**Product: self-rewinding wall reel for a twin oxygen and acetylene hose**

**Who needs it and why**
Repair shops and small fabricators leave welding hose on the floor, where it gets run over, burnt and tripped on. They want it kept on the wall, drawn out to the length needed, and taken back in without winding by hand.

**What it must do**
- Give at least 13 m of reach from the reel.
- Hold the hose at a chosen length, with stops no more than 550 mm apart. The user can turn this holding off.
- Take the hose in by itself as the user walks it back. There is no electricity at the wall.
- Need no more than 70 N of pull anywhere in the travel.
- Take a 400 N tug at full length without loading the gas connections on the drum.

**Gas**
- Hose to ISO 3821: 6.3 mm bore, 14 mm outside, 20 bar. Oxygen up to 20 bar, acetylene up to 1.5 bar.
- Supply and torch connections: 5/8-18 UNF with a 60° cone seat, right-hand for oxygen, left-hand for fuel.
- Supply hoses stay still while the drum turns.
- Flow area nowhere less than that of a 4.5 mm bore.
- One failed seal must never let the gases mix. A leak must reach open air.
- Oxygen parts cleaned to ISO 15001.

**Fit and handling**
- Hangs and swings on the upright 16 mm pin of an existing wall bracket.
- At most 550 mm high, 550 mm front to back and 320 mm wide, without the supply hoses and the hanging hose ends.
- At most 15 kg with hose. One person lifts it on and off the pin.
- Indoor workshop use, with dust.

**Business**
- 4,000 a year.
- Middle of the market: cost matters, but not ahead of gas safety.
- Processes and suppliers are open.

## Design

## What the hose and the wall demand

The hose sets the scale. Two 14 mm lines side by side take 28.4 mm of drum width, and each layer adds 14.2 mm of radius. The load cases are:

- 20 bar in every gas part;
- 400 N on the hose at full length;
- the full rewind torque on the latch;
- the reel's own 13.4 kg (131 N) on the handle and the bracket pin.

With no electricity, the user's pull has to store the energy for the return. A spiral spring inside the drum does this.

## Choices that the limits settle

| Question | Option | At the brief's limits | Result |
|---|---|---|---|
| Winding | One lane, many layers | 11 turns hold 12.9 m and are 528 mm across, leaving 22 mm for case, handle and bracket pin | Rejected |
| | One layer, 230 mm radius | 9 turns need 256 mm between flanges; the rest of the reel adds 119 mm, so 375 mm wide | Rejected |
| | Six lanes, four layers | 171 mm between flanges, 290 mm over everything | Chosen |
| Stops | One pawl | One stop a turn: 2π × 157.6 = 990 mm on the outer layer | Rejected |
| | Two pawls | 495 mm | Chosen |
| Gas entry | One swivel on each side | The second gas would have to pass along the spring's slotted arbor | Rejected |
| | Both gases on one shaft | Leaves the other side free for spring and latch | Chosen |
| Case | 1 mm steel | 0.55 m² weighs 4.3 kg against 1.5 kg in 3 mm PP; the reel reaches about 16 kg | Rejected |
| | Moulded PP | 13.4 kg in all | Chosen |

The first layer runs at 115 mm radius. The layers hold 6, 5, 5 and 2 turns. The drum turns 17.5 times and pays out 14.5 m.

## Two gases through one turning joint

A fixed brass shaft carries two 5.5 mm drillings. Each opens into a ring gallery in a body that turns with the drum. An O-ring sits on each side of each gallery, and the space between the two middle rings is vented through a 2 mm hole. One failed ring therefore leaks into the drum and out through the case's slots, not into the other gas.

The rings have 2 mm cord in a 1.75 mm gap, which is 12.5% squeeze. That is light, because their drag opposes the rewind. I estimate 1.1 Nm at 20 bar.

The body carries no drum weight. The drum's hub runs in an acetal bush on the shaft's 28 mm neck, so a tug does not press the seals to one side. At 400 N the bush sees 400 / (28 × 10) = 1.4 MPa.

The body's ports point the way the hose is wound. Each line then bends onto the barrel at about 63 mm radius, ten times its bore. A ribbed clamp, the anchor, grips both lines just after their fittings and bears on a bulkhead in the drum, which is meant to stop a tug.

All brass that touches acetylene has less than 70% copper.

## Spring: home against full length

The spring is 0.85 × 40 mm strip, 14.5 m long, wound six turns before use. It gives 4.1 Nm with the hose home and 7.3 Nm at full length.

- Home: (4.1 − 1.1) / 0.1576 = 19 N, before bearing friction. Lifting the last hanging hose over the mouth takes an estimated 14 to 16 N.
- Full length: (7.3 + 1.1) / 0.115 = 73 N, which is over the 70 N limit.

Two turns less preload would bring the pull to about 70 N, but leave about 17 N at home. I keep the six turns, because a reel that leaves hose hanging fails at its main job. So the spring must get flatter: still 4.1 Nm at home, plus the brake's idle drag, but under 70 × 0.115 − 1.1 = 6.95 Nm at full length, less what the bearings, the mouth's lip and the brake asked for below add. Once these and the seals' drag are measured, strip and turns are to be worked out; they must fit the spring's chamber, and may cost weight.

The inner end of the spring sits in a slotted steel arbor. The arbor's flats fit the tension plate, which two screws fix to the latch side plate. Turning the tension plate before its screws go in sets the preload.

## Holding the hose, and letting it go

Two pawls swing on a cup that turns with the drum. Their tails outweigh their noses. On a slow return the nose drops back and lands on a catch behind the side plate. On a brisk return it has no time to drop, and the hose runs in.

The spring puts 7.3 / 0.071 = 103 N on the catch, which I size for 145 N. On about 3 × 4 mm of contact that is 12 MPa. This leaves out the blow of stopping a turning drum, which is to be worked out, and catch, pawls and posts sized for it. The catch face is undercut, so the load draws the pawl further in. A switch on the side plate moves the catch out of reach, and a sprung ball keeps it where it is set.

## Pieces and processes at 4,000 a year

| Pieces | Material | Process | What it asks of the shape |
|---|---|---|---|
| Casing halves, side plates, drum halves, handle | PP | Injection moulding | 3 mm walls, draft, hollow ribs; one mould makes both casing halves |
| Tension plate, catch, latch cup, stopper and anchor halves | PA6-GF30 | Injection moulding | Draft, and hollows that open toward one mould half or the other |
| Mouth guard, cover, switch, pawls, bush | Acetal | Injection moulding | Lead-ins on barbs, running play |
| Swivel shaft and body | Brass CW617N | Hot forging, then machining | Draft, stock on machined faces, drillings closed by plugs |
| Nipples, nuts, hose tails, plugs | Brass C360 | Turning from bar | Thread reliefs |
| Ferrules | Brass C260 | Sawn tube, crimped | Thin wall |
| Arbor | Steel 11SMnPb30 | Turning, milling, sawing, zinc plating | Slot open at one end |
| Detent spring | Stainless 304 | Coiling | – |

Forging earns its dies on the shaft. A bar for its 84 mm flange would weigh over 4.5 kg, mostly lost as chips.

The power spring, hose, O-rings, circlip, ball, screws, washers and the anchor's lock nut are bought.

## Order of assembly

1. Plug the swivel parts and fit their nipples. Put bush, O-rings and body on the shaft and secure them with the circlip.
2. Close the drum round spring and arbor. Add the latch cup and pawls.
3. With the drum's side open on the bench, insert the swivel, lead in and crimp the hoses, leak-test, clamp the anchor and wind the hose on.
4. Lower the drum into one casing half, close with the other and snap in the mouth guard.
5. Twist on the inlet plate and screw the shaft's flange to it. Twist on the latch plate with its switch and catch.
6. Clamp on the stopper. Fit the tension plate, wind the hose home, add six turns and fix the plate. Add cover and handle.

## Verdict on the brief

| Target | Verdict |
|---|---|
| Reach 13 m | Met: 14.5 m |
| Stops within 550 mm | Spacing met: 361 mm on the first layer to 495 mm on the fourth. Sure latching at walking speed is to be tested |
| Holding can be turned off | Met: the catch's tip swings out to 87 mm radius, clear of the pawl noses' 73 mm |
| Rewinds by itself | To be tested: only a few newtons to spare at home |
| Pull up to 70 N | **Missed**: about 73 N on the last turns, more when dragged over the mouth's lip |
| 400 N tug kept off the drum's connections | To be tested: estimated anchor grip 450 N, which falls below 400 N if the squeezed rubber relaxes by over a ninth. The anchor needs a tighter or longer grip, and the bulkhead a strength sum |
| ISO 3821 hose, 20 bar | Met by the bought hose; assembled joints to be leak-tested |
| 5/8-18 UNF, both hands | Met at both ends, with 60° cone seats |
| Supply hoses stay still | Met: they screw to the fixed shaft |
| Flow area of a 4.5 mm bore | Met: 5 mm at the hose tails, the narrowest place |
| Gases cannot mix, leaks reach air | Met by the vented space; to be proved by leak test |
| ISO 15001 | Cleaning planned after the last cut; to be verified |
| 16 mm bracket pin | Fit met: the lug bores narrow from 17.2 to 16.5 mm. The lugs span 236 mm, so the buyer must be asked for the pin's length; their strength under lasting weight and a 400 N tug is to be worked out |
| 550 × 550 × 320 mm | Met: 470 high, 498 deep, 290 wide |
| 15 kg, lifted by one person | Mass met as drawn: 13.4 kg; brake, ratchet, lock, flatter spring and all other changes must keep within the 1.6 kg left. Lifting is to be tested: the top handle's grip is 120 mm long for a 95 mm hand and 25 mm of glove, where 78 mm would be 17 mm short for the bare hand. The casing has a pocket of the same length under it, whose floor lies 50 mm below the grip and keeps fingers off the drum |
| Indoor use with dust | To be tested: the case is slotted |
| 4,000 a year, middle price | Processes suit the volume; not costed |

Still open:

- There is no brake, so the hose must be walked back and not let go. A dropped end would whip, so the drum needs a non-sparking centrifugal brake, geared up: at twice walking pace, 24 rad/s on the first layer, 1 kg of shoes on the drum itself, at 0.15 m radius and 0.3 friction, would give only 1 × 0.15 × 24² × 0.3 × 0.15 = 3.9 Nm against the spring's 6 Nm. It must bite only above walking pace and above the speed at which the pawls pass; its size, and the idle drag it adds at home, are to be worked out.
- There is no laying guide, so even winding depends on the user. A fifth layer would reach 179 mm radius, over the 170 mm flanges, and could jam: the reel needs a guide, or higher flanges.
- The tension plate has no ratchet. It must be held with a tool while the preload is set, and the spring let down before the latch plate comes off. It needs a ratchet that also lets the spring down in steps, and the latch plate a lock that holds until the spring is slack.
- The return speeds at which the pawls catch or pass need a bench test.

## A reel that can still whip or spin

The model that follows has none of these yet: brake, ratchet and lock, flatter spring. All hold up release, the first two for safety and the spring for the 70 N limit. So do the hose's laying, the anchor, the latch's strength and the lugs.

design.py (build123d, millimetres) builds the pieces and their assembly, and ends with product, the parts list, where each made piece names the folder of its shop programs. Its other words: bodies: what moves as one, the first standing still; joins: how the copies of a body hold; joints: a tree, each at 0 in the pose drawn; holds_by: the pair that keeps a setting, or hand, or load; flexible: thin and springy; stops: copies that meet at the end of a range; couples: gears, screws, belts and cables; followers: pushed along until they touch; springs: their two ends; cables: drawn only; order: each copy with the way it comes from, and how far; show: about six seconds of the product at work; stands: false if it is held, hung or bolted down; mounted: what a wall, door or bench holds; slack: loose by nature, but captive; in_place: wound, tied or threaded where it sits; yearly: how many are made in a year; spec: the ratings, loads, sizes and flows of such a product; tolerances: datums, sizes and fits that matter, by piece. Part 1 of 2:

FILE: design.py
"""Spring-rewind twin hose reel for oxygen and acetylene.

The large pieces are drawn about the reel's centre: x to the rear, y up, z along the axle toward the latch side.
"""
from math import atan2, cos, degrees, hypot, radians, sin, sqrt, tan

from build123d import *


WALL = 3
SUB = Mode.SUBTRACT
MIN_Z = (Align.CENTER, Align.CENTER, Align.MIN)

# Casing
CASE_R, GROOVE_R, SHOULDER_R, CREASE_R = 218, 206, 212, 177
SHOULDER_Z, CREASE_Z, SIDE_Z = 85, 100, 105.5
RIB_PITCH, RIB_CREST, RIB_FOOT = 37, 9, 17
GROOVES = [k * RIB_PITCH for k in (-1.5, -0.5, 0.5, 1.5)]
VENT_W, VENTS = 15, [(154, 175), (109, 115), (42, 68)]  # from and to, degrees; clear of the finger pocket
SNOUT_X, SNOUT_Y, SNOUT_Z, SNOUT_LEAN = -161, 183, 82.5, 14
MOUTH_W, MOUTH_H, MOUTH_R, MOUTH_DROP = 146, 40, 9, 27
FLANGE = [(131, 100), (131, 113), (179, 109), (212, 96), (220, 86)]
JOINT_SCREWS = [(way * x, z) for way in (-1, 1) for x, z in ((139, 107.5), (184, 101.5))] + [(-213, GROOVES[2]), (213, GROOVES[3])]
PILOT_L = 10.5
JOINT_PINS, JOINT_PIN = [(-160, 106), (160, 106)], 3  # they line the halves up
COLLAR_R, COLLAR_Z, LIP_R, LIP_Z, LIP_W = 114, 113.5, 122.5, 110.7, 46  # twist fit
LOCK_ANGLE, LOCK_R, LOCK_Z, TWIST = 230, 122.8, 109, 21
LUG_X, LUG_R, LUG_TOP, LUG_BOTTOM = 252, 25, 118, 75  # rear lugs
BRACKET_PIN = 16  # upright pin of the wall bracket, a separate fitting
HAND_W, HAND_L, HAND_FLOOR = 52, 120, 188  # finger pocket under the handle, closed toward the drum

# Handle
HANDLE_FOOT, HANDLE_TOP, HANDLE_W, HANDLE_Y, CROWN_R = 94, 78, 30, 252, 470
GRIP_L, GRIP_Y, HANDLE_SCREW_X, HANDLE_SEAT, FOOT_ANGLE = 120, 238, 70, 212, 21.5  # room for a gloved hand

# Side plates
PLATE_R, PLATE_Z, FOOT_Z, RECESS_Z, RING_Z = 126, 117, 105, 114.5, 116
RINGS = [110, 89, 73, 56]
TICK_R, TICK_L, TICK_W, TICK_SPREAD = 120, 6.5, 2.5, 8.5
PAD_FROM, PAD_TO = -17, 24
FIELD_AT, FIELD_W, FIELD_H = (66.5, -5.5), 11, 14  # sunk field beside the switch
CAP_R, CAP_T, CUP_R, CAP_FLOOR, CAP_SCREW_R = 45, 3, 32, 104, 39
COVER_L, COVER_END, COVER_MID, COVER_Z, COVER_LEG = 66, 9, 14, 121, 18

SWITCH_AT, SWITCH_FREE, SWITCH_SWING = (80, 17), 9, 24
SWITCH_L, SWITCH_W, SWITCH_H, SWITCH_PIN = 40, 34, 7, 8
PEG_AT, PIN_L = (4, -23), 5.8  # the peg drives the catch behind the plate
DETENT_AT, BALL_D, BALL_SUNK, DIMPLE_SLOPE = (2.6, -12.5), 4, 0.7, 40  # a sprung ball in the catch clicks into two dimples of the plate
COIL_D, COIL_WIRE, COIL_FITTED = 3.8, 0.5, 9
BALL_Z = BALL_SUNK - WALL - BALL_D / 2
COIL_Z = BALL_Z - sqrt(BALL_D**2 - (COIL_D - 2 * COIL_WIRE)**2) / 2 - COIL_FITTED

# Latch
LATCH_R, EAR_Z, PAWL_Z, PAWL_T, PAWL_R, PAWL_SWING, POST_D = 39.5, 94, 98, 4, 55, 26, 10
CUP_SEAT, CUP_SCREW_R, PAWL_PLAY, WASHER_T = 62, 25, 0.3, 1.2
NOSE_R, RAMP_R, CATCH_R, NOTCH_R, RAMP_END, CATCH_ANGLE, CATCH_HUB = 73, 67.5, 68.8, 75.5, -11, -21, 7.2

# Hose: ISO 3821 twin welding hose
HOSE_D, HOSE_BORE = 14, 6.3
LINE = HOSE_D + 0.2  # between the two lines, and from layer to layer
LANE, LANES, FIRST_R = 2 * LINE, 6, 115  # winding
TURNS = [(k, 0) for k in range(6)] + [(k, 1) for k in range(4, -1, -1)] + [(k, 2) for k in range(1, 6)] + [(4, 3), (3, 3)]  # lane, layer
LANE_Z = [(k - (LANES - 1) / 2) * LANE for k in range(LANES)]
EXIT_Y, EXIT_Z = FIRST_R + TURNS[-1][1] * LINE, LANE_Z[TURNS[-1][0]]
DROOP, SPLAY = [(50, 24), (175, 52)], 11  # radius and angle of the hanging ends
STOPPER_R, STOPPER_L, STOPPER_SCREW, CLAMP_GAP, PINCH = 29, 22, 21.5, 0.6, 0.9
GRIP_RIB, GRIP_PITCH = 2.6, 5.4  # ribs that bite the hose in stopper and anchor

# Mouth guard
GUARD_RIM, GUARD_T, GUARD_DEPTH, BARB = 4, 3.5, 7, 0.6
GUARD_WALL, BELL_R, BACK_R = 3.25, 6, 1.8  # the hose slides on both radii

# Drum, spring and arbor
DRUM_R, DRUM_Z, BARREL_R, SPLIT_Z = 170, 85.5, 107.8, 44
SPRING_T, SPRING_W, SPRING_Z, CHAMBER_R, HOOK_R = 0.85, 40, 0.5, 88, 4.5
SPRING_COILS = [17.5, 26, 32] + [35.5 + 0.69 * k for k in range(75)]  # radius at each half turn
DRUM_SCREW_R, DRUM_SCREWS, PILOT_Z = 93, (6, 54), 27  # count and first angle
ARBOR_D, ARBOR_END, ARBOR_FLATS, FLATS_L, SLOT_W, SLOT_L = 16, -8, 12, 16, 1.2, 49
KEEPER_D, KEEPER_AT, KEEPER_T, KEEPER_PLAY = 20, SLOT_L + 1, 3, 1  # the arbor's collar, which keeps it in the drum
KEEPER_SEAT = ARBOR_END + KEEPER_AT + KEEPER_T + KEEPER_PLAY

# Swivel. Its pieces are degreased for oxygen, and its seals run in oxygen-safe PFPE grease
STEM_D, DRILLING, DRILLING_X, NECK_D, NECK_L = 22, 5.5, 4, 28, 11
BODY_R, BODY_L, PORTS, GALLERY_D, GALLERY_W = 16.5, 60, (17, 45), 28, 7
STEM_L, VENT_Z, VENT_D = NECK_L + BODY_L + 5, sum(PORTS) / 2, 2
ARM_W, ARM_R, ARM_FROM, ARM_TO = 15, 57, PORTS[0] - 12, PORTS[1] + 12
LINK_R, PORT_LEAN, PORT_FACE = 46, 35, 24  # the ports branch off two radial drillings, and point the way the hose is wound
LEAD_IN = (0.6, 1.6)  # for the O-rings, at the bore's mouth, both galleries and the vent
SEALS, SEAL_D, SEAL_W, SEAL_CORD = (8, 26, 36, 54), 18.5, 2.7, 2  # turning seals: no stretch, and 12.5% of squeeze
STEM_GROOVES = sorted([(z, SEAL_W) for z in SEALS] + [(z, GALLERY_W) for z in PORTS])
SHAFT_FLANGE_R, SHAFT_FLANGE_T, SHAFT_SCREW_R, HEAD_R, HEAD_W, HEAD_HOLE = 42, 7, 36, 24.5, 21, 57
INLET_ANGLE, INLET_Z, INLET_L = 15, -10, 40
PLUG_D, PLUG_L, PLUG_SEAT, PLUG_TIGHT, PLUG_BAND = 6, 6, 6.5, 0.03, 0.009
PORT_D, PORT_PITCH, STUB_L, TAP_L, PORT_DEPTH = 12, 1, 14, 15.5, 17.3
RELIEF_D, RELIEF_L, GLAND_D, GLAND_MOUTH = 10.4, 2.5, 12.8, 13.7  # room of a nipple's 10 x 1.5 O-ring, and its 60 degree lead-in
STEM_PLAY, CLIP_D, CLIP_W, CLIP_Z = 0.06, 21, 1.3, BODY_L + 0.2  # groove for a DIN 471 circlip
BODY_Z = LANE_Z[0] - sum(PORTS) / 2
SHAFT_Z = NECK_L - BODY_Z
HUB_Z = SHAFT_Z + SHAFT_FLANGE_T

# The drum's hub runs in a bush on the shaft's neck, so that the swivel body floats and bears no weight
SOCKET_R, SOCKET_WALL, BUSH_T, BUSH_L, BUSH_PLAY = 18, 2.4, 2.6, 10, 0.2
BUSH_Z = BUSH_PLAY - SHAFT_Z

# Fittings: 5/8-18 UNF with a 60 degree cone seat, right-hand for oxygen and left-hand for fuel gas, as are the ports
GAS_D, GAS_PITCH, SEAT_R = 15.875, 25.4 / 18, 5.75
NIPPLE_AF, NIPPLE_HEX, NIPPLE_L, NIPPLE_BORE = 17, 6, 19, 6
NUT_AF, NUT_FROM, NUT_TO, COLLAR_TOP, SHANK_D = 22, -10, 8, 3.5, 7
FERRULE_Z, FERRULE_L, FERRULE_D, FERRULE_T, CRIMP, CRIMP_L = 9, 19, 16, 0.75, 0.55, 12
ANCHOR_L, ANCHOR_W, ANCHOR_H, ANCHOR_TURN = 52, 4 * GRIP_PITCH + GRIP_RIB, 14, 13.5
LEAD_X = PORT_FACE - LINK_R * sin(radians(PORT_LEAN)) + NIPPLE_L + FERRULE_Z + FERRULE_L + 1
LEAD_Y = LINK_R * cos(radians(PORT_LEAN))
LEAD_R = (FIRST_R**2 - LEAD_X**2 - LEAD_Y**2) / (2 * (FIRST_R - LEAD_Y))  # bend from the ferrule, through the anchor, onto the barrel: ten bores
PORT_ANGLE = -90 - degrees(atan2(LEAD_R - LEAD_Y, LEAD_X))
ARM_ANGLE = PORT_ANGLE - 90 - PORT_LEAN

LEAD = Rot(0, 0, PORT_ANGLE) * Pos(LEAD_X, LEAD_R - LEAD_Y)
ANCHOR_SEAT = LEAD * Rot(0, 0, ANCHOR_TURN) * Pos(0, 0.4 - LEAD_R)
FLIP = Rot(180, 0, 0)
UPRIGHT = Plane((0, 0, 0), x_dir=(1, 0, 0), z_dir=(0, 1, 0))
SNOUT = Plane((SNOUT_X, SNOUT_Y, 0), x_dir=(0, 0, 1), z_dir=(-cos(radians(SNOUT_LEAN)), sin(radians(SNOUT_LEAN)), 0))
MOUTH = SNOUT.shift_origin(SNOUT.from_local_coords((0, -MOUTH_DROP, 0)))
GUARD_SILL = MOUTH.from_local_coords((0, -MOUTH_H / 2 - GUARD_RIM, GUARD_T))
STOPPER_X = GUARD_SILL.X + (EXIT_Y - GUARD_SILL.Y) * tan(radians(1)) - STOPPER_L / 2
DROOP_X = STOPPER_X - STOPPER_L / 2


def polar(r, angle):
    return r * cos(radians(angle)), r * sin(radians(angle))


def turned(points, mode=Mode.ADD, at=Location(), start=0, arc=360):
    """Revolves an outline of (radius, z) about the z axis of `at`."""
    outline = Plane.XZ * Face(Wire.make_polygon(points))
    add(at * Rot(0, 0, start) * Solid.revolve(outline, arc, Axis.Z), mode=mode)


def post(d, z0, z1, mode=Mode.ADD, at=Location(), draft=0.6):
    """A round boss or cored hole, d across at z0, that narrows toward z1."""
    turned([(0, z0), (d / 2, z0), (d / 2 - abs(z1 - z0) * tan(radians(draft)), z1), (0, z1)], mode, at)


def prism(points, z0, z1, mode=Mode.ADD, at=Location(), draft=0):
    """Extrudes an outline from z0, narrowing toward z1."""
    face = Face(Wire.make_polygon([(x, y, z0) for x, y in points]))
    face = face if face.normal_at().Z * (z1 - z0) > 0 else -face
    add(at * (Solid.extrude_taper(face, (0, 0, z1 - z0), draft) if draft else Solid.extrude(face, (0, 0, z1 - z0))), mode=mode)


def oblong(x0, x1, y0, y1):
    return [(x0, y0), (x1, y0), (x1, y1), (x0, y1)]


def web(points, angle, thick, mode=Mode.ADD):
    """A radial rib with an outline of (radius, z), drafted from its first point's level."""
    sides = [[(r, way * (thick / 2 - abs(z - points[0][1]) * tan(radians(0.6))), z) for r, z in points] for way in (-1, 1)]
    add(Rot(0, 0, angle) * Solid.make_loft([Wire.make_polygon(side) for side in sides], ruled=True), mode=mode)


def casing_body(inset=0):
    """Ribbed ring, snout and rear lug, `inset` under the casing's outer face."""
    half = [(COLLAR_R - 8, SIDE_Z), (COLLAR_R + WALL, SIDE_Z), (CREASE_R, CREASE_Z), (SHOULDER_R, SHOULDER_Z), (SHOULDER_R, SHOULDER_Z - 3.5)]
    for k in (2, 1, 0):
        half += [(r, k * RIB_PITCH + w / 2) for r, w in ((GROOVE_R, RIB_FOOT), (CASE_R, RIB_CREST), (CASE_R, -RIB_CREST), (GROOVE_R, -RIB_FOOT))]
    half = half[:5] + half[6:-2]
    with BuildPart() as body:
        with BuildSketch(Plane.XZ) as section:
            Polygon(*half, *[(r, -z) for r, z in reversed(half)], align=None)
            if inset:
                offset(amount=-inset, kind=Kind.INTERSECTION)
            else:
                fillet(section.vertices().group_by(Axis.X)[-1], 3)
        revolve(axis=Axis.Z)
        for drop in (0, 100):
            x, z = SNOUT_X + inset / cos(radians(SNOUT_LEAN)) - (drop + inset) * tan(radians(SNOUT_LEAN)), SNOUT_Z - inset + drop * tan(radians(1))
            with BuildSketch(UPRIGHT.offset(SNOUT_Y - inset - drop)):
                with Locations((x, 0)):
                    RectangleRounded(-x - 75 - drop / 2, 2 * z, 4.5 - inset, align=(Align.MIN, Align.CENTER))
        loft(ruled=True)
        with BuildSketch(UPRIGHT.offset(LUG_TOP - inset)):
            with Locations((LUG_X - 45, 0)):
                SlotCenterToCenter(90, 2 * (LUG_R - inset))
        extrude(amount=-LUG_TOP - 5, taper=-0.8)
    return body.part


def lug_notch():
    """Outline of the room under the rear lug."""
    return [(CASE_R + 4, -10), (CASE_R + 6, LUG_BOTTOM), (350, LUG_BOTTOM), (350, -10)]


def collar():
    """Seat of a side plate, with the lips of its twist fit; the two at the joint taper into lead-ins."""
    with BuildPart() as p:
        for y0, y1, x in ((0, LIP_W / 2, CASE_R), (COLLAR_R - 4, LIP_R + 1, LIP_W / 2)):
            lean = (y1 - y0) * tan(radians(0.7))
            sides = [[(way * x, y0, LIP_Z), (way * (x - lean), y1, LIP_Z + lean), (way * (x - lean), y1, COLLAR_Z - lean), (way * x, y0, COLLAR_Z)] for way in (1, -1)]
            add(Solid.make_loft([Wire.make_polygon(side) for side in sides], ruled=True))
        turned(oblong(COLLAR_R + 1, LIP_R, SIDE_Z, PLATE_Z), Mode.INTERSECT)
        turned([(COLLAR_R - 1, SIDE_Z - 1.5), (COLLAR_R + WALL, SIDE_Z - 1.5), (COLLAR_R + WALL, COLLAR_Z - 0.8), (COLLAR_R - 1, COLLAR_Z + 0.2)], arc=180)
    return p.part


def lock_block(outer, low, width):
    """The bulge in the collar that takes the side plate's edge screw, or the slit that cores it."""
    x = polar(COLLAR_R + 4, LOCK_ANGLE)[0]
    with BuildPart() as p:
        turned([(COLLAR_R - 1, low), (outer, low), (outer, COLLAR_Z - 1.2), (COLLAR_R - 1, COLLAR_Z + 0.2)])
        prism([(x - width / 2, -110), (x + width / 2, -110), (x + width / 2 + 0.7, -70), (x - width / 2 - 0.7, -70)], 0, PLATE_Z, Mode.INTERSECT)
    return FLIP * p.part


def lock_hollow():
    return Pos(0, 0, -WALL / 2) * lock_block(LOCK_R - WALL, SIDE_Z - 1, 1.8)


def vents():
    slots = [Plane.XZ * Face(Wire.make_polygon(oblong(GROOVE_R - 6, GROOVE_R + 1, z - VENT_W / 2, z + VENT_W / 2))) for z in GROOVES]
    return [Rot(0, 0, a) * Solid.revolve(slot, b - a, Axis.Z) for a, b in VENTS for slot in slots]


def hand_pocket(wall=0):
    """The finger room under the handle, or with `wall` the outside of its walls and floor."""
    with BuildPart() as p:
        with BuildSketch(UPRIGHT.offset(CASE_R + 1)):
            RectangleRounded(HAND_L + 2 * wall, HAND_W + 2 * wall, 6 + wall)
        extrude(amount=HAND_FLOOR - wall - CASE_R - 1, taper=1)
    return p.part


def upright(*spots):
    """Places for upright bosses and holes, at (x, z)."""
    return Locations(*[UPRIGHT.location * Pos(x, -z) for x, z in spots])


def make_casing_half(edge_hole=True):
    """The lower half is the same moulding, turned over: screws pass through the flange on one side and bite on the other."""
    pilots, handle = [(x, -z) for x, z in JOINT_SCREWS], [(-HANDLE_SCREW_X, 0), (HANDLE_SCREW_X, 0)]
    with BuildPart() as p:
        add(casing_body())
        with Locations(Location(), Rot(0, 180, 0)):
            prism(FLANGE + [(x, -z) for x, z in reversed(FLANGE)], 0, WALL, at=UPRIGHT.location)
        with upright(*pilots):
            post(9.6, 0, PILOT_L)
        split(bisect_by=UPRIGHT)
        with BuildPart(mode=Mode.PRIVATE) as room:  # the hollow leaves the finger pocket's walls standing
            add(casing_body(WALL))
            add(hand_pocket(WALL), mode=SUB)
        add(room.part, mode=SUB)
        with Locations(Location(), Rot(0, 180, 0)):
            add(collar())
        add(lock_block(LOCK_R, SIDE_Z - 1.5, 12))
        add(lock_hollow(), mode=SUB)
        Cylinder(COLLAR_R, 2 * PLATE_Z, mode=SUB)
        if edge_hole:
            post(2.3, LOCK_R + 1, COLLAR_R - 2, SUB, FLIP * edge_screw(0), draft=0)
        # rear lug: a bulkhead shuts the case, and a sleeve takes the bracket's pin
        x, z = FLANGE[-1][0] - 2, LUG_R - 1.2
        add(Solid.make_loft([Wire.make_polygon([(x - 2.2, 0, way * (z + 1.6)), (x, 0, way * (z + 1.6)), (x + 1.05, LUG_TOP - 1, way * z), (x - 3.25, LUG_TOP - 1, way * z)]) for way in (1, -1)], ruled=True))
        prism(lug_notch(), -50, 50, SUB)
        with upright((LUG_X, 0)):
            post(BRACKET_PIN + 7.9, LUG_TOP - 1, LUG_BOTTOM + 10)
            post(BRACKET_PIN + 1.4, LUG_BOTTOM, LUG_TOP + 1, SUB)
        # mouth, vents and finger pocket
        with BuildSketch(MOUTH.offset(1)):
            RectangleRounded(MOUTH_W, MOUTH_H, MOUTH_R)
        extrude(amount=-WALL - 1.2, mode=SUB)
        add(vents(), mode=SUB)
        add(hand_pocket(), mode=SUB)
        with upright(*handle):
            turned([(0, HANDLE_SEAT - 17), (4.9, HANDLE_SEAT - 17), (5.1, HANDLE_SEAT - 8), (5, HANDLE_SEAT), (0, HANDLE_SEAT)])
            post(3.9, HANDLE_SEAT, HANDLE_SEAT - 18, SUB)
        with upright(*JOINT_SCREWS):
            post(3.2, -1, WALL + 1, SUB, draft=0)
        with upright(*pilots):
            post(2.45, PILOT_L, 0, SUB)
        with upright(*JOINT_PINS):
            post(JOINT_PIN, 0, 0.5 - WALL, draft=3)
        with upright(*[(x, -z) for x, z in JOINT_PINS]):
            post(JOINT_PIN + 0.3, -1, WALL + 1, SUB, draft=0)
    return p.part


def edge_screw(r):
    """Radial place of the screw that locks a side plate."""
    return Rot(0, 0, LOCK_ANGLE) * Pos(r, 0, LOCK_Z) * Rot(0, 90, 0)


def make_mouth_guard():
    with BuildPart() as p:
        with BuildSketch():
            RectangleRounded(MOUTH_W + 2 * GUARD_RIM, MOUTH_H + 2 * GUARD_RIM, MOUTH_R + 1)
        extrude(amount=GUARD_T)
        with BuildSketch():
            RectangleRounded(MOUTH_W - 0.3, MOUTH_H - 0.3, MOUTH_R - 0.15)
        extrude(amount=-GUARD_DEPTH, taper=0.6)
        with BuildSketch(Plane.XY.offset(GUARD_T)):
            RectangleRounded(MOUTH_W - 2 * GUARD_WALL, MOUTH_H - 2 * GUARD_WALL, MOUTH_R - GUARD_WALL)
        extrude(amount=-GUARD_T - GUARD_DEPTH, taper=0.6, mode=SUB)
        for face, radius in ((-1, BELL_R), (0, BACK_R)):
            fillet(p.faces().sort_by(Axis.Z)[face].inner_wires()[0].edges(), radius)
        y = MOUTH_H / 2
        for turn in (0, 180):  # barbs behind the casing's wall
            prism([(y - 1, -WALL - 0.15), (y + BARB, -WALL - 0.15), (y + BARB, -WALL - 0.7), (y - 1, -GUARD_DEPTH + 0.3)], -20, 20, at=Rot(0, 0, turn) * Plane.YZ.location)
    return p.part


def handle_body(inset=0):
    low, foot, top, z = GROOVE_R - 24, HANDLE_FOOT - inset, HANDLE_TOP - inset, HANDLE_W / 2 - inset
    with BuildPart() as body:
        with BuildSketch() as side:
            Polygon((-foot, low), (foot, low), (top, HANDLE_Y + 1), (-top, HANDLE_Y + 1), align=None)
            with Locations((0, HANDLE_Y - CROWN_R)):
                Circle(CROWN_R - inset, mode=Mode.INTERSECT)
            fillet([v for v in side.vertices() if v.Y > GRIP_Y - 5], 10 - inset)
        extrude(amount=HANDLE_W, both=True)
        prism([(low - 1, -z - 1), (HANDLE_Y + 1, 1 - z), (HANDLE_Y + 1, z - 1), (low - 1, z + 1)], -100, 100, Mode.INTERSECT, Plane.YZ.location)
        fillet([e for e in body.edges() if abs(e.center().Z) > 5 and e.center().Y > GROOVE_R], 4.5 - inset)
    return body.part

def handle_underside():
    """The finger gap, and the rim and rib that the legs straddle."""
    with BuildPart() as room:
        with BuildSketch() as gap:
            Polygon((-GRIP_L / 2 - 0.8, 180), (GRIP_L / 2 + 0.8, 180), (GRIP_L / 2, GRIP_Y), (-GRIP_L / 2, GRIP_Y), align=None)
            fillet(gap.vertices().group_by(Axis.Y)[-1], 6)
        extrude(amount=HANDLE_W, both=True)
        half = [(150, HANDLE_W), (GROOVE_R + 0.3, HANDLE_W), (GROOVE_R + 0.3, RIB_FOOT / 2 + 0.8), (CASE_R + 0.3, RIB_CREST / 2 + 0.8)]
        with Locations(Rot(0, 0, 90 - FOOT_ANGLE), Rot(0, 180, 90 - FOOT_ANGLE)):
            prism(half + [(r, -z) for r, z in reversed(half)], -22, 45, at=Plane.XZ.location)
    return room.part


def handle_room():
    """The hollows of the grip and of both legs, parted by two bulkheads."""
    with BuildPart() as room:
        add(handle_body(WALL))
        x = GRIP_L / 2
        for way in (1, -1):
            prism([(way * u, y) for u, y in ((x + 0.8, 180), (x + 2.7, 180), (x + 3.5, HANDLE_Y), (x - 0.4, HANDLE_Y))], -HANDLE_W, HANDLE_W, SUB)
            post(16, HANDLE_Y, HANDLE_SEAT, SUB, UPRIGHT.location * Pos(way * HANDLE_SCREW_X, 0))
    return room.part

def make_handle():
    with BuildPart() as p:
        add(handle_body())
        add(handle_room(), mode=SUB)
        add(handle_underside(), mode=SUB)
        for x in (-HANDLE_SCREW_X, HANDLE_SCREW_X):
            well = UPRIGHT.location * Pos(x, 0)
            post(10.5, HANDLE_Y, HANDLE_SEAT + WALL, SUB, well)
            post(5.3, HANDLE_SEAT - 1, HANDLE_SEAT + 4, SUB, well, draft=0)
    return p.part


def plate_face():
    """Outer face of both side plates, from the rim inward."""
    a, b, c, d = RINGS
    return [(a, PLATE_Z), (a - 1.5, RECESS_Z), (b, RECESS_Z), (b - 1, RING_Z), (c + 1, RING_Z), (c, RECESS_Z), (d, RECESS_Z), (d - 1, RING_Z)]


def side_plate(hub_out, hub_in, edge_hole):
    """Skirt, rings, twist lugs, stops and edge hole; the hub's outer and inner outlines are given."""
    with BuildPart() as p:
        with BuildSketch(Plane.XZ) as section:
            inside = [(r + 0.5 * (-1) ** (k // 2), z - WALL) for k, (r, z) in enumerate(plate_face())]
            Polygon(*hub_in[::-1], *inside[::-1], (PLATE_R - WALL, PLATE_Z - WALL), (PLATE_R - WALL + 0.3, FOOT_Z), (PLATE_R + 0.6, FOOT_Z), (PLATE_R, PLATE_Z), *plate_face(), *hub_out, align=None)
            fillet([v for v in section.vertices() if abs(v.X - PLATE_R) + abs(v.Y - PLATE_Z) < 0.01], 1.5)
        revolve(axis=Axis.Z)
        windows()
        with Locations(*ticks(4)):  # twist lugs, moulded through the windows above them
            prism(oblong(COLLAR_R + WALL + 0.5, PLATE_R - 1, 0.1 - TICK_W / 2, TICK_W / 2 - 0.1), LIP_Z - 0.2, FOOT_Z + 1.5, draft=1)
        with PolarLocations(0, 4):  # stops: the plate twists home against the ends of the lips, the way the spring turns it
            prism(oblong(COLLAR_R + 2, LIP_R - 0.5, -LIP_W / 2 - 2.6, -LIP_W / 2), PLATE_Z - WALL + 0.5, LIP_Z - 2)
        if edge_hole:
            post(3.2, PLATE_R + 2, LIP_R - 1, SUB, edge_screw(0), draft=0)
    return p.part


def ticks(pairs):
    return [Rot(0, 0, 360 * k / pairs + spread) for k in range(pairs) for spread in (-TICK_SPREAD, TICK_SPREAD)]


def windows():
    """Cuts the eight pairs of slots in a side plate's rim."""
    with Locations(*ticks(8)):
        prism(oblong(TICK_R - TICK_L / 2, TICK_R + TICK_L / 2, -TICK_W / 2, TICK_W / 2), PLATE_Z, LIP_Z - 0.2, SUB, draft=0.6)


def switch_place(swing=0):
    return Pos(*SWITCH_AT, PLATE_Z) * Rot(0, 0, SWITCH_FREE - swing)


def make_latch_plate(edge_hole=True):
    bore = CUP_R + 0.2
    with BuildPart() as p:
        add(side_plate([(bore, RING_Z)], [(bore + WALL, RING_Z - WALL), (bore + WALL - 0.2, CAP_FLOOR + 1), (bore + 0.1, CAP_FLOOR + 1)], edge_hole))
        turned(oblong(RINGS[3] + 0.5, RINGS[0] + 1, PLATE_Z - 5, PLATE_Z), start=PAD_FROM, arc=PAD_TO - PAD_FROM)
        turned(oblong(RINGS[3] + 3.5, RINGS[0] + 2, PLATE_Z - 6, PLATE_Z - WALL), SUB, start=PAD_FROM + 2.5, arc=PAD_TO - PAD_FROM - 5)
        post(SWITCH_PIN + 0.3, 1, -WALL - 1, SUB, switch_place(), draft=0)
        # the slot's ends stop the switch
        with BuildSketch(Plane.XY.offset(PLATE_Z)):
            SlotArc(Edge.make_three_point_arc(*[(switch_place(swing) * Pos(*PEG_AT, -PLATE_Z)).position for swing in (0.4, SWITCH_SWING / 2, SWITCH_SWING - 0.4)]), SWITCH_PIN + 0.3)
        extrude(amount=-WALL - 1, mode=SUB)
        apex, slope = BALL_Z + BALL_D / 2 / cos(radians(DIMPLE_SLOPE)), tan(radians(DIMPLE_SLOPE))
        for swing in (0, SWITCH_SWING):
            turned([(0, apex), (2, apex - 2 * slope), (0, apex - 2 * slope)], SUB, switch_place(swing) * Pos(*DETENT_AT))
        with BuildSketch(Plane.XY.offset(PLATE_Z)), Locations(FIELD_AT):
            RectangleRounded(FIELD_W, FIELD_H, 1.5)
        extrude(amount=-0.6, mode=SUB)
        if edge_hole:  # hung overhead, the plate is fitted a quarter turn clockwise
            post(3.2, PLATE_R + 2, LIP_R - 1, SUB, Rot(0, 0, 90) * edge_screw(0), draft=0)
        with PolarLocations(CAP_SCREW_R, 2, 90):
            post(9.4, RING_Z - 1, CAP_FLOOR + 1)
            post(2.9, RING_Z, CAP_FLOOR, SUB)
    return p.part


def make_inlet_plate(edge_hole=True):
    """The far side is. The plate goes on over the swivel's head, and its hub centres the shaft's flange."""
    bore, seat, top = HEAD_HOLE / 2, SHAFT_FLANGE_R + 0.2, HUB_Z + WALL
    with BuildPart() as p:
        add(side_plate([(seat + 5, RING_Z), (seat + WALL, top), (bore, top)], [(seat + 2.3, RING_Z - WALL), (seat + 0.05, HUB_Z - 3), (seat, HUB_Z), (bore, HUB_Z)], edge_hole))
        with PolarLocations(SHAFT_SCREW_R, 2):
            post(5.5, top + 1, HUB_Z - 1, SUB, draft=0)
    return p.part


def lens(length, levels, mode=Mode.ADD):
    """The bowed outline of the tension plate's cover, widened by so much at each (z, widening)."""
    outlines = []
    for z, grow in levels:
        x, end, mid = length / 2 + grow, COVER_END + grow, COVER_MID + grow
        outlines.append(Wire([edge for k in (1, -1) for edge in (Edge.make_three_point_arc((k * x, k * end, z), (0, k * mid, z), (-k * x, k * end, z)),
                                                                 Edge.make_line((-k * x, k * end, z), (-k * x, -k * end, z)))]))
    add(Solid.make_loft(outlines, ruled=True), mode=mode)


def make_tension_plate():
    top, floor = RING_Z + CAP_T, CAP_FLOOR + WALL
    with BuildPart() as p:
        turned([(0, CAP_FLOOR), (CUP_R - 0.15, CAP_FLOOR), (CUP_R, RING_Z), (CAP_R, RING_Z), (CAP_R, top - 1), (CAP_R - 1, top), (CUP_R + 0.5, top),
                (CUP_R, COVER_Z), (CUP_R - 2.7, COVER_Z), (CUP_R - WALL, floor), (0, floor)])
        with BuildPart(mode=Mode.PRIVATE) as ribs:  # the two bowed ribs that a tool grips
            lens(COVER_L, [(CAP_FLOOR + 1, 3.6), (COVER_Z + 3, 3.3)])
            lens(COVER_L + 8, [(CAP_FLOOR, 0.2), (COVER_Z + 4, 0.6)], SUB)
            turned([(0, CAP_FLOOR), (CUP_R - 1, CAP_FLOOR), (CUP_R - 1, top - 1), (CUP_R + 4, top - 1), (CUP_R + 3.5, COVER_Z + 4), (0, COVER_Z + 4)], Mode.INTERSECT)
        add(ribs.part)
        for angle in (90, 270):
            web([(COVER_MID + 2, floor - 1), (CUP_R - 1, floor - 1), (CUP_R - 1, top), (COVER_MID + 2, top)], angle, 2)
            post(4, top + 1, RING_Z - 1, SUB, Pos(*polar(CAP_SCREW_R, angle)), draft=0)
        post(ARBOR_D + 7, CAP_FLOOR, CAP_FLOOR - FLATS_L + 1)
        with BuildPart(mode=SUB):  # socket for the arbor's flats
            post(ARBOR_D + 0.4, CAP_FLOOR - FLATS_L, CAP_FLOOR)
            prism(oblong(-ARBOR_D, ARBOR_D, -ARBOR_FLATS / 2 - 0.2, ARBOR_FLATS / 2 + 0.2), CAP_FLOOR - FLATS_L, CAP_FLOOR, Mode.INTERSECT, draft=0.6)
        post(6.6, floor + 1, CAP_FLOOR - 1, SUB, draft=0)
        for way in (1, -1):
            prism(oblong(way * (COVER_LEG - 3), way * (COVER_LEG + 0.1), -4.3, 4.3), floor + 1, CAP_FLOOR - 1, SUB)
    return p.part


def make_cover():
    """z = 0 is its underside."""
    reach = CAP_FLOOR - COVER_Z - 0.15
    with BuildPart() as p:
        lens(COVER_L, [(0, 0), (4, -0.2)])
        with Locations(Pos(0, 0, 3.5 - 300) * Rot(90, 0, 0)):
            Cylinder(300, COVER_L, mode=Mode.INTERSECT)
        for turn in (0, 180):  # snap legs, sloped both ways so that the cover can be prised off
            x = COVER_LEG
            leg = [(x - 2.3, 0.5), (x, 0.5), (x - 0.15, reach + 0.2), (x + 0.1 + BARB, reach - 0.5), (x + 0.1 + BARB, reach - 1), (x - 0.6, reach - 3.5), (x - 2, reach - 3.5)]
            sides = [[(u, way * (4 + z * tan(radians(0.6))), z) for u, z in leg] for way in (-1, 1)]
            add(Rot(0, 0, turn) * Solid.make_loft([Wire.make_polygon(side) for side in sides], ruled=True))
    return p.part


def make_mode_switch():
    """z = 0 lies on the plate, at the pivot."""
    with BuildPart() as p:
        with BuildSketch() as wedge:
            a, b, c = Vector(0, 0), Vector(-6, 6 - SWITCH_L), Vector(SWITCH_W - 16, 13 - SWITCH_L)
            Polygon(a, b, c, align=None)
            offset(amount=6)
        extrude(amount=SWITCH_H, taper=2)
        with BuildSketch(Plane.XY.offset(SWITCH_H)):
            Polygon(a, b, c, align=None)
            offset(amount=3.3)
        extrude(amount=WALL - SWITCH_H, taper=2, mode=SUB)
        post(9, 1, SWITCH_H + 0.5)
        web([(2, 1), (SWITCH_L - 6, 1), (SWITCH_L - 7, SWITCH_H + 4), (20, SWITCH_H + 4), (2, SWITCH_H - 1)], -78, 3)  # thumb rib
        post(SWITCH_PIN, 0, -PIN_L)
        post(3.4, -PIN_L, SWITCH_H + 1, SUB)
        post(SWITCH_PIN, 0, -PIN_L - WALL, at=Pos(*PEG_AT))
        post(3.4, -PIN_L - WALL, 0.5, SUB, Pos(*PEG_AT))
    return p.part


def make_catch():
    """Drawn in the latching position. On rewind the ramp pushes each pawl's nose in: a slow one falls back into the notch, a fast one jumps it.

    The notch's face is undercut: the pawl's flank lies flat on it, and the load draws the pawl out and the switch onto its stop.
    """
    back, pivot = PLATE_Z - PIN_L, Vector(SWITCH_AT)
    ramp = [polar(NOTCH_R - 0.7, 13), polar((NOTCH_R - 0.7 + RAMP_R) / 2, (13 + RAMP_END) / 2), polar(RAMP_R, RAMP_END)]
    with BuildPart() as p:
        with BuildSketch(Plane.XY.offset(back)) as outline:
            with BuildLine():
                ThreePointArc(*ramp)
                Polyline(ramp[2], polar(NOTCH_R, RAMP_END), polar(NOTCH_R, CATCH_ANGLE - 0.8), polar(CATCH_R, CATCH_ANGLE), polar(CATCH_R + 1, CATCH_ANGLE - 9),
                         polar(NOTCH_R + 7, CATCH_ANGLE - 8), polar(NOTCH_R + 13, RAMP_END), pivot + (CATCH_HUB, 0), pivot + (CATCH_HUB, 7.5), pivot + (-6, 7.5), ramp[0])
            make_face()
            fillet([v for v in outline.vertices() if v.Y > pivot.Y - 1 or hypot(v.X, v.Y) > NOTCH_R + 1], 5)
        extrude(amount=PAWL_Z - 1.5 - back, taper=0.6)
        with BuildSketch(Plane.XY.offset(PAWL_Z - 1.5)):
            offset(outline.sketch_local, -2.4, kind=Kind.INTERSECTION)
        extrude(amount=back - WALL - PAWL_Z + 1.5, taper=0.6, mode=SUB)
        post(2 * CATCH_HUB - 1, back, PLATE_Z - WALL - 0.3, at=Pos(pivot))
        post(SWITCH_PIN + 0.15, PLATE_Z - WALL, back, SUB, Pos(pivot))
        post(4.6, back, back - WALL - 1, SUB, Pos(pivot), draft=0)
        post(SWITCH_PIN + 0.2, -PIN_L, -PIN_L - WALL - 0.1, SUB, switch_place(SWITCH_SWING) * Pos(*PEG_AT), draft=0)
        with Locations(switch_place(SWITCH_SWING) * Pos(*DETENT_AT)):  # well of the ball and its spring
            post(BALL_D + 3.6, -PIN_L, -WALL - 0.3)
            post(BALL_D + 3.6, -PIN_L, COIL_Z - 2)
            post(BALL_D + 0.4, -WALL, COIL_Z, SUB)
    return p.part


def make_latch_cup():
    top = CAP_FLOOR - 1
    with BuildPart() as p:
        turned([(ARBOR_D / 2 + 4, CUP_SEAT), (LATCH_R - 1, CUP_SEAT), (LATCH_R + 0.05, EAR_Z), (LATCH_R - 0.05, top), (LATCH_R - 2.8, top),
                (LATCH_R - 4, CUP_SEAT + WALL), (ARBOR_D / 2 + 4, CUP_SEAT + WALL)])
        for angle in (0, 180):
            at = Rot(0, 0, angle) * Pos(PAWL_R, 0)
            with BuildPart(mode=Mode.PRIVATE) as ear:
                with BuildSketch(Plane.XY.offset(EAR_Z)) as plan:
                    Polygon(polar(LATCH_R - 1, -40), (PAWL_R + 9, -9), (PAWL_R + 9, 9), polar(LATCH_R - 1, 40), align=None)
                    fillet(plan.vertices().group_by(Axis.X)[-1], 8)
                extrude(amount=PAWL_Z - 0.2 - EAR_Z, taper=1)
                Cylinder(LATCH_R - 1.5, 2 * top, mode=SUB)
            add(Rot(0, 0, angle) * ear.part)
            for side in (-12, 12):
                web([(LATCH_R - 1.5, EAR_Z + 1), (PAWL_R + 1, EAR_Z + 1), (PAWL_R + 0.8, EAR_Z - 1), (LATCH_R - 1.5, EAR_Z - 22)], angle + side, 2.4)
            post(POST_D, PAWL_Z - 1, PAWL_Z + PAWL_T + PAWL_PLAY, at=at)
            post(3.6, PAWL_Z + PAWL_T + 1, EAR_Z - 1, SUB, at)
        with PolarLocations(CUP_SCREW_R, 4, 45):
            post(4.6, CUP_SEAT - 1, CUP_SEAT + WALL + 1, SUB, draft=0)
    return p.part


def make_pawl():
    """Drawn with its nose out, about its pivot; the drum's axis lies at x = -PAWL_R. The tail outweighs the nose.

    It swings well past the ramp's lift, so that a fast pawl is beyond the notch before it can rebound from its heel.
    """
    axis = Vector(-PAWL_R, 0)
    spot = lambda r, angle: axis + Vector(polar(r, angle))
    heel = spot(LATCH_R + 0.05, -17).rotate(Axis.Z, PAWL_SWING)  # meets the cup when the nose is in
    with BuildPart() as p:
        with BuildSketch() as outline:
            Polygon(spot(NOSE_R, -25), spot(64.5, 0), spot(59, 18), spot(51.5, 38), spot(47, 56), spot(LATCH_R + 0.05, 56), spot(40.7, 40), spot(44.5, 4), heel, spot(62, -23.5), align=None)
            fillet([v for v in outline.vertices() if v.Y > -5 and (Vector(v) - axis).length > 40], 6)
            fillet(outline.vertices().sort_by(Axis.Y)[0], 0.5)
            Circle(POST_D / 2 + 0.2, mode=SUB)
        extrude(amount=PAWL_T, taper=0.6)
    return p.part


def drum_flange():
    """Flange with its rim and ribs, drawn on the latch side."""
    back = DRUM_Z + WALL
    with BuildPart() as p:
        turned([(BARREL_R - 2, DRUM_Z), (DRUM_R - 2, DRUM_Z), (DRUM_R, DRUM_Z + 2), (DRUM_R, back + 2.5), (DRUM_R - 2.5, back + 2.5), (DRUM_R - 2.7, back), (BARREL_R - 2, back)])
        with PolarLocations(0, 8), Locations(Rot(0, 0, -3), Rot(0, 0, 3)):
            web([(BARREL_R - 1, back - 1), (DRUM_R - 1, back - 1), (DRUM_R - 1, back + 2), (BARREL_R - 0.8, back + 8)], 0, 2.2)
    return p.part


def hose_gate():
    """The opening through which the hose leaves the barrel."""
    z0, z1, r = -DRUM_Z - 15, BODY_Z + PORTS[1] + HOSE_D / 2 + 1, BARREL_R + 3.5
    first, last = PORT_ANGLE - 20, -92
    ends = [[(*polar(reach, angle + way * lean), z) for reach, angle, way in ((80, first, -1), (130, first, -1), (130, last, 1), (80, last, 1))] for z, lean in ((z0, 0.6), (z1, 0))]
    return Solid.make_loft([Wire.make_polygon(end) for end in ends], ruled=True) & Solid.make_cone(r + 0.6, r, z1 - z0, Plane.XY.offset(z0))


def anchor_bulkhead():
    """The wall that takes the anchor's pull, with a slot for the hoses: a gusset backs its inner side, and two struts to the barrel its outer side."""
    x, top, sill = ANCHOR_W / 2 + 1.7, -DRUM_Z - 2, BODY_Z + PORTS[1] + HOSE_D / 2 + 5
    with BuildPart() as p:
        with Locations(ANCHOR_SEAT * Pos(x, 0)):
            web([(-11.5, -1), (85, -1), (85, -8), (30, top), (10, top), (9.5, sill), (-7.3, sill), (-7.8, top), (-11.4, top)], 90, 4.3)
        with Locations(ANCHOR_SEAT * Pos(x, 12.2)):
            web([(0, -1), (48, -1), (48, -6), (22, sill), (14, top), (0, top)], 25, 4)
        with Locations(ANCHOR_SEAT * Pos(x, -9.8)):
            for angle in (-10, -74):
                web([(0, -1), (40, -1), (40, top), (0, top)], angle, 4)
        Cylinder(BARREL_R - 2.3, 3 * DRUM_Z, mode=Mode.INTERSECT)
    return p.part


def make_drum_inlet_half():
    back = -DRUM_Z - WALL
    with BuildPart() as p:
        add(Rot(0, 0, PORT_ANGLE + 33) * FLIP * drum_flange())
        turned([(0, 0), (BARREL_R - 4.3, 0), (BARREL_R - 3.9, SPLIT_Z), (BARREL_R - 1.2, SPLIT_Z), (BARREL_R, -DRUM_Z), (BARREL_R, back), (BARREL_R - WALL, back), (BARREL_R - 3.9, -WALL), (0, -WALL)])
        add(hose_gate(), mode=SUB)
        # spring chamber, with the slot for the outer hook
        turned([(CHAMBER_R - 0.3, 0), (CHAMBER_R + 2.9, 0), (CHAMBER_R + 2.5, SPLIT_Z), (CHAMBER_R + 0.1, SPLIT_Z)])
        prism([(-HOOK_R + SPRING_T / 2 + 0.05, -100), (8, -100), (8, -80), (-HOOK_R + SPRING_T / 2 + 0.05, -80)], SPLIT_Z + 1, 0, SUB, draft=0.6)
        with PolarLocations(0, *DRUM_SCREWS):
            web([(DRUM_SCREW_R, -1), (BARREL_R - 3, -1), (BARREL_R - 3, SPLIT_Z - 12), (DRUM_SCREW_R, SPLIT_Z - 12)], 0, 2.2)
        with PolarLocations(DRUM_SCREW_R, *DRUM_SCREWS):
            post(10, 0, SPLIT_Z)
            post(6, -WALL, PILOT_Z, SUB)
            post(3.6, SPLIT_Z, PILOT_Z, SUB)
        # blind bearing for the arbor: it keeps the spring's grease from the gas parts
        post(ARBOR_D + 6.5, -1, ARBOR_END - 0.5 - WALL)
        post(ARBOR_D + 0.55, 0, ARBOR_END - 0.5, SUB)
        # hub: its mouth takes the bush, its slot drives the swivel body by the arm, and three spokes tie it to the barrel
        mouth = BUSH_Z + BUSH_T
        lean = -mouth * tan(radians(0.55))
        turned([(SOCKET_R - lean, -1), (SOCKET_R + SOCKET_WALL + lean, -1), (SOCKET_R + SOCKET_WALL, mouth), (SOCKET_R, mouth)])
        prism(oblong(0, 30, -ARM_W / 2 - 1.5, ARM_W / 2 + 1.5), mouth - 1, BODY_Z + ARM_TO + 2, SUB, Rot(0, 0, ARM_ANGLE), draft=0.6)
        for angle in (-40, -95, -150):
            web([(SOCKET_R + 1, -1), (BARREL_R - 2.3, -1), (BARREL_R - 2.3, -DRUM_Z), (SOCKET_R + 1, BODY_Z + 1)], ARM_ANGLE + angle, 3.9)
        add(anchor_bulkhead())
    return p.part


def make_drum_spring_half():
    floor = SPLIT_Z - WALL
    with BuildPart() as p:
        add(drum_flange())
        turned([(0, floor), (CHAMBER_R - 0.3, floor), (CHAMBER_R - 0.1, SPLIT_Z), (BARREL_R - 1.2, SPLIT_Z), (BARREL_R, DRUM_Z), (BARREL_R, DRUM_Z + WALL), (BARREL_R - WALL, DRUM_Z + WALL),
                (BARREL_R - 4.2, SPLIT_Z + WALL), (CHAMBER_R - 2.5, SPLIT_Z + WALL), (CHAMBER_R - WALL, SPLIT_Z), (0, SPLIT_Z)])
        post(ARBOR_D + 7, floor + 1, CUP_SEAT + WALL)
        post(KEEPER_D + 7, floor + 1, KEEPER_SEAT + WALL)
        with PolarLocations(0, 4, 45):
            web([(ARBOR_D / 2 + 2, floor + 1), (CHAMBER_R - 2, floor + 1), (CHAMBER_R - 2, SPLIT_Z + 1), (BARREL_R - 2.5, SPLIT_Z + 1), (BARREL_R - 2.5, floor + 14), (LATCH_R, CUP_SEAT - 1), (ARBOR_D / 2 + 2, CUP_SEAT - 1)], 0, 2.4)
        turned([(CUP_SCREW_R - 1.3, floor + 1), (CUP_SCREW_R + 1.3, floor + 1), (CUP_SCREW_R + 1, CUP_SEAT - 2), (CUP_SCREW_R - 1, CUP_SEAT - 2)])  # carries the latch's torque
        with PolarLocations(CUP_SCREW_R, 4, 45):
            post(9.2, floor + 1, CUP_SEAT)
            post(3.6, CUP_SEAT, SPLIT_Z + 2, SUB)
        post(ARBOR_D + 0.9, floor, CUP_SEAT + WALL, SUB)
        post(KEEPER_D + 1, floor, KEEPER_SEAT, SUB)
        with PolarLocations(DRUM_SCREW_R, *DRUM_SCREWS):
            post(4.6, SPLIT_Z - 1, SPLIT_Z + WALL + 1, SUB, draft=0)
    return p.part

def make_drum_bush():
    """z = 0 is its thrust face. The slotted end of the drum's hub sits in its groove, and can neither spread nor close."""
    bore, inner, outer = (NECK_D + BUSH_PLAY) / 2, SOCKET_R - 0.2, SOCKET_R + SOCKET_WALL + 0.25
    with BuildPart() as p:
        turned([(bore, 0), (outer + 2.4, 0), (outer + 2.3, BUSH_L - 1), (outer + 1, BUSH_L - 1), (outer + 0.06, BUSH_L - 3), (outer, BUSH_T),
                (inner, BUSH_T), (inner - 0.06, BUSH_L - 2), (inner - 1, BUSH_L), (bore + 0.1, BUSH_L)])
    return p.part


def spring_path():
    """Middle of the strip: tang, spiral and hook."""
    first, last = SPRING_COILS[0], SPRING_COILS[-1]
    with BuildLine() as path:
        leg = Line((1 - ARBOR_D / 2, 0), (first - 2 * HOOK_R, 0))
        leg = JernArc(leg @ 1, leg % 1, HOOK_R, 90)
        leg = JernArc(leg @ 1, leg % 1, first - HOOK_R, 90)
        for a, b in zip(SPRING_COILS, SPRING_COILS[1:]):
            leg = JernArc(leg @ 1, leg % 1, (a + b) / 2, 180)
        leg = JernArc(leg @ 1, leg % 1, HOOK_R, -180)
        Line(leg @ 1, leg @ 1 + (leg % 1) * 8)
    return path.wire()


def make_power_spring():
    path = spring_path()
    with BuildPart() as p:
        with BuildSketch(Plane.YZ.offset(1 - ARBOR_D / 2)):
            Rectangle(SPRING_T, SPRING_W, align=(Align.CENTER, Align.MIN))
        sweep(path=path)
    return p.part

def make_arbor():
    """z = 0 is its inner end."""
    length = CAP_FLOOR - ARBOR_END
    with BuildPart() as p:
        Cylinder(ARBOR_D / 2, length, align=MIN_Z)
        chamfer(p.edges().filter_by(GeomType.CIRCLE), 0.5)
        post(KEEPER_D, KEEPER_AT, KEEPER_AT + KEEPER_T, draft=0)
        Box(2 * ARBOR_D, SLOT_W, SLOT_L, align=MIN_Z, mode=SUB)
        for way in (1, -1):
            prism(oblong(-ARBOR_D, ARBOR_D, way * ARBOR_FLATS / 2, way * ARBOR_D), length - FLATS_L, length, SUB)
        post(6, length, length - 16, SUB, draft=0)
        turned([(0, length - 15), (2.5, length - 15), (2.5, length - 20), (0, length - 21.5)], SUB)
    return p.part


def inlet(way, along=0):
    """Place on the axis of one of the shaft's two inlets."""
    return Pos(way * DRILLING_X, 0, INLET_Z) * Rot(0, way * INLET_ANGLE, 0) * Pos(0, 0, along)


def drilled(d, z0, z1, at=Location()):
    """A drilled hole from z0 to z1, ending in the drill's point."""
    turned([(0, z0), (d / 2, z0), (d / 2, z1), (0, z1 + (0.3 if z1 > z0 else -0.3) * d)], SUB, at)


def tapped_port(at):
    """M12 x 1 port for a nipple; z = 0 is its face."""
    drilled(PORT_D - PORT_PITCH, 0, -PORT_DEPTH, at)
    post(PORT_D, 0, -TAP_L, SUB, at, draft=0)
    post(GLAND_D, 0, -RELIEF_L, SUB, at, draft=0)
    post(GLAND_MOUTH, 0, -1, SUB, at, draft=30)


def plugged(depth, at):
    """A gas drilling along -z, with a reamed seat at its mouth into which a plug is pressed down to the step."""
    drilled(DRILLING, 0, -depth, at)
    post(PLUG_D, 0, -PLUG_SEAT, SUB, at, draft=0)


def shaft_head():
    """The forged flange and the block of both inlets, with stock on their faces."""
    slope = tan(radians(INLET_ANGLE))
    ridge = INLET_Z + (INLET_L + 2) / cos(radians(INLET_ANGLE)) + DRILLING_X * slope
    with BuildPart() as p:
        for way in (1, -1):
            prism([(-30, 0), (30, 0), (30, ridge - 30 * slope), (0, ridge), (-30, ridge - 30 * slope)], 0, way * HEAD_W, at=Plane.XZ.location, draft=4)
        with BuildSketch(Plane.XY.offset(SHAFT_FLANGE_T)):
            SlotOverall(2 * HEAD_R, HEAD_W)
        extrude(amount=ridge, mode=Mode.INTERSECT)
        r, top = SHAFT_FLANGE_R + 1, SHAFT_FLANGE_T + 1
        prism([(-r, -1), (0, -3.3), (r, -1), (r, top), (0, top + 2.3), (-r, top)], -r - 1, r + 1, at=Plane.YZ.location)
        Cylinder(r, 3 * ridge, mode=Mode.INTERSECT)
    return p.part


def stem_end(way):
    """Place on the axis of one of the stem's two drillings, at its tip."""
    return Pos(way * DRILLING_X, 0, -STEM_L) * FLIP


def make_swivel_shaft():
    """z = 0 is the inner face of its flange."""
    r, clip = (STEM_D - STEM_PLAY) / 2, NECK_L + CLIP_Z
    with BuildPart() as p:
        add(shaft_head())
        for way in (1, -1):
            split(bisect_by=Plane(inlet(way, INLET_L)), keep=Keep.BOTTOM)
        turned([(0, 0), (SHAFT_FLANGE_R, 0), (SHAFT_FLANGE_R, SHAFT_FLANGE_T), (HEAD_R + 1, SHAFT_FLANGE_T), (HEAD_R + 1, INLET_L), (0, INLET_L)], Mode.INTERSECT)
        turned([(0, 0), (NECK_D / 2, 0), (NECK_D / 2, 0.2 - NECK_L), (r, 0.2 - NECK_L), (r, 2 - STEM_L), (r - 0.8, -STEM_L), (0, -STEM_L)])
        for z, width in STEM_GROOVES:
            turned(oblong(SEAL_D / 2, STEM_D, -NECK_L - z - width / 2, -NECK_L - z + width / 2), SUB)
        turned(oblong(CLIP_D / 2, STEM_D, -clip - CLIP_W, -clip), SUB)
        for way, port in zip((1, -1), PORTS):
            plugged(STEM_L + INLET_Z, stem_end(way))
            post(DRILLING, DRILLING_X, STEM_D, SUB, Pos(0, 0, -NECK_L - port) * Rot(0, way * 90, 0), draft=0)
            drilled(DRILLING, INLET_L, 0, inlet(way))
            tapped_port(inlet(way, INLET_L))
            post(5, -1, SHAFT_FLANGE_T + 1, SUB, Pos(0, way * SHAFT_SCREW_R), draft=0)
    return p.part


def body_forging(stock=0):
    """Sleeve and arm, parted in the arm's middle plane; the ports lie in the slope of its hump."""
    face, side = port(0, PORT_FACE + stock), ARM_W / 2
    inner, outer = [(face * Pos(0, y)).position for y in (stock * tan(radians(PORT_LEAN)) - 11, 10.5)]
    with BuildPart() as p:
        prism([(0, -side), (ARM_R - 0.5, -side), (ARM_R, 0), (ARM_R - 0.5, side), (outer.X, outer.Y), (inner.X, inner.Y), (inner.X - 0.6, side), (0, side)], 0, BODY_L)
        prism([(-15, ARM_FROM + 1), (0, ARM_FROM), (30, ARM_FROM + 2), (30, ARM_TO - 2), (0, ARM_TO), (-15, ARM_TO - 1)], 0, ARM_R + 1, Mode.INTERSECT, Plane.YZ.location)
        turned([(0, -2.2 * stock), (BODY_R, -stock), (BODY_R, BODY_L + stock), (0, BODY_L + 2.2 * stock)])
    return p.part


def port(k, along=PORT_FACE):
    """Place on the axis of one of the body's two ports."""
    return Pos(LINK_R, 0, PORTS[k]) * Rot(0, 0, 90 + PORT_LEAN) * Rot(0, 90, 0) * Rot(0, 0, 180) * Pos(0, 0, along)


def link(k):
    """Place at the mouth of the drilling that joins a port to its gallery."""
    return Pos(ARM_R, 0, PORTS[k]) * Rot(0, 90, 0)


def bore_outline():
    """The body's bore as (radius, z). Every cross hole opens into a recess with lead-ins, so that no seal passes a drilled edge."""
    r, (rise, run) = STEM_D / 2, LEAD_IN
    recesses = [(z - width / 2, z + width / 2) for z, width in ((PORTS[0], GALLERY_W), (VENT_Z, VENT_D + 0.6), (PORTS[1], GALLERY_W))]
    return [(r + rise, 0), (r, run), *[point for a, b in recesses for point in ((r, a - run), (r + rise, a), (r + rise, b), (r, b + run))], (r, BODY_L)]


def make_swivel_body():
    """z = 0 is its outer end."""
    with BuildPart() as p:
        add(body_forging())
        turned([(0, 0), *bore_outline(), (0, BODY_L)], SUB)
        for k, z in enumerate(PORTS):
            post(GALLERY_D, z - GALLERY_W / 2, z + GALLERY_W / 2, SUB, draft=0)
            plugged(ARM_R - GALLERY_D / 2 + 1, link(k))
            drilled(DRILLING, PORT_FACE, 0, port(k, 0))
            tapped_port(port(k))
        post(VENT_D, 0, BODY_R + 1, SUB, Pos(0, 0, VENT_Z) * Rot(0, -90, 0), draft=0)  # vent between the two middle seals
    return p.part


def make_plug():
    with BuildPart() as p:
        Cylinder((PLUG_D + PLUG_TIGHT) / 2, PLUG_L, align=MIN_Z)
        chamfer(p.edges().sort_by(Axis.Z)[-1], 0.4)
    return p.part
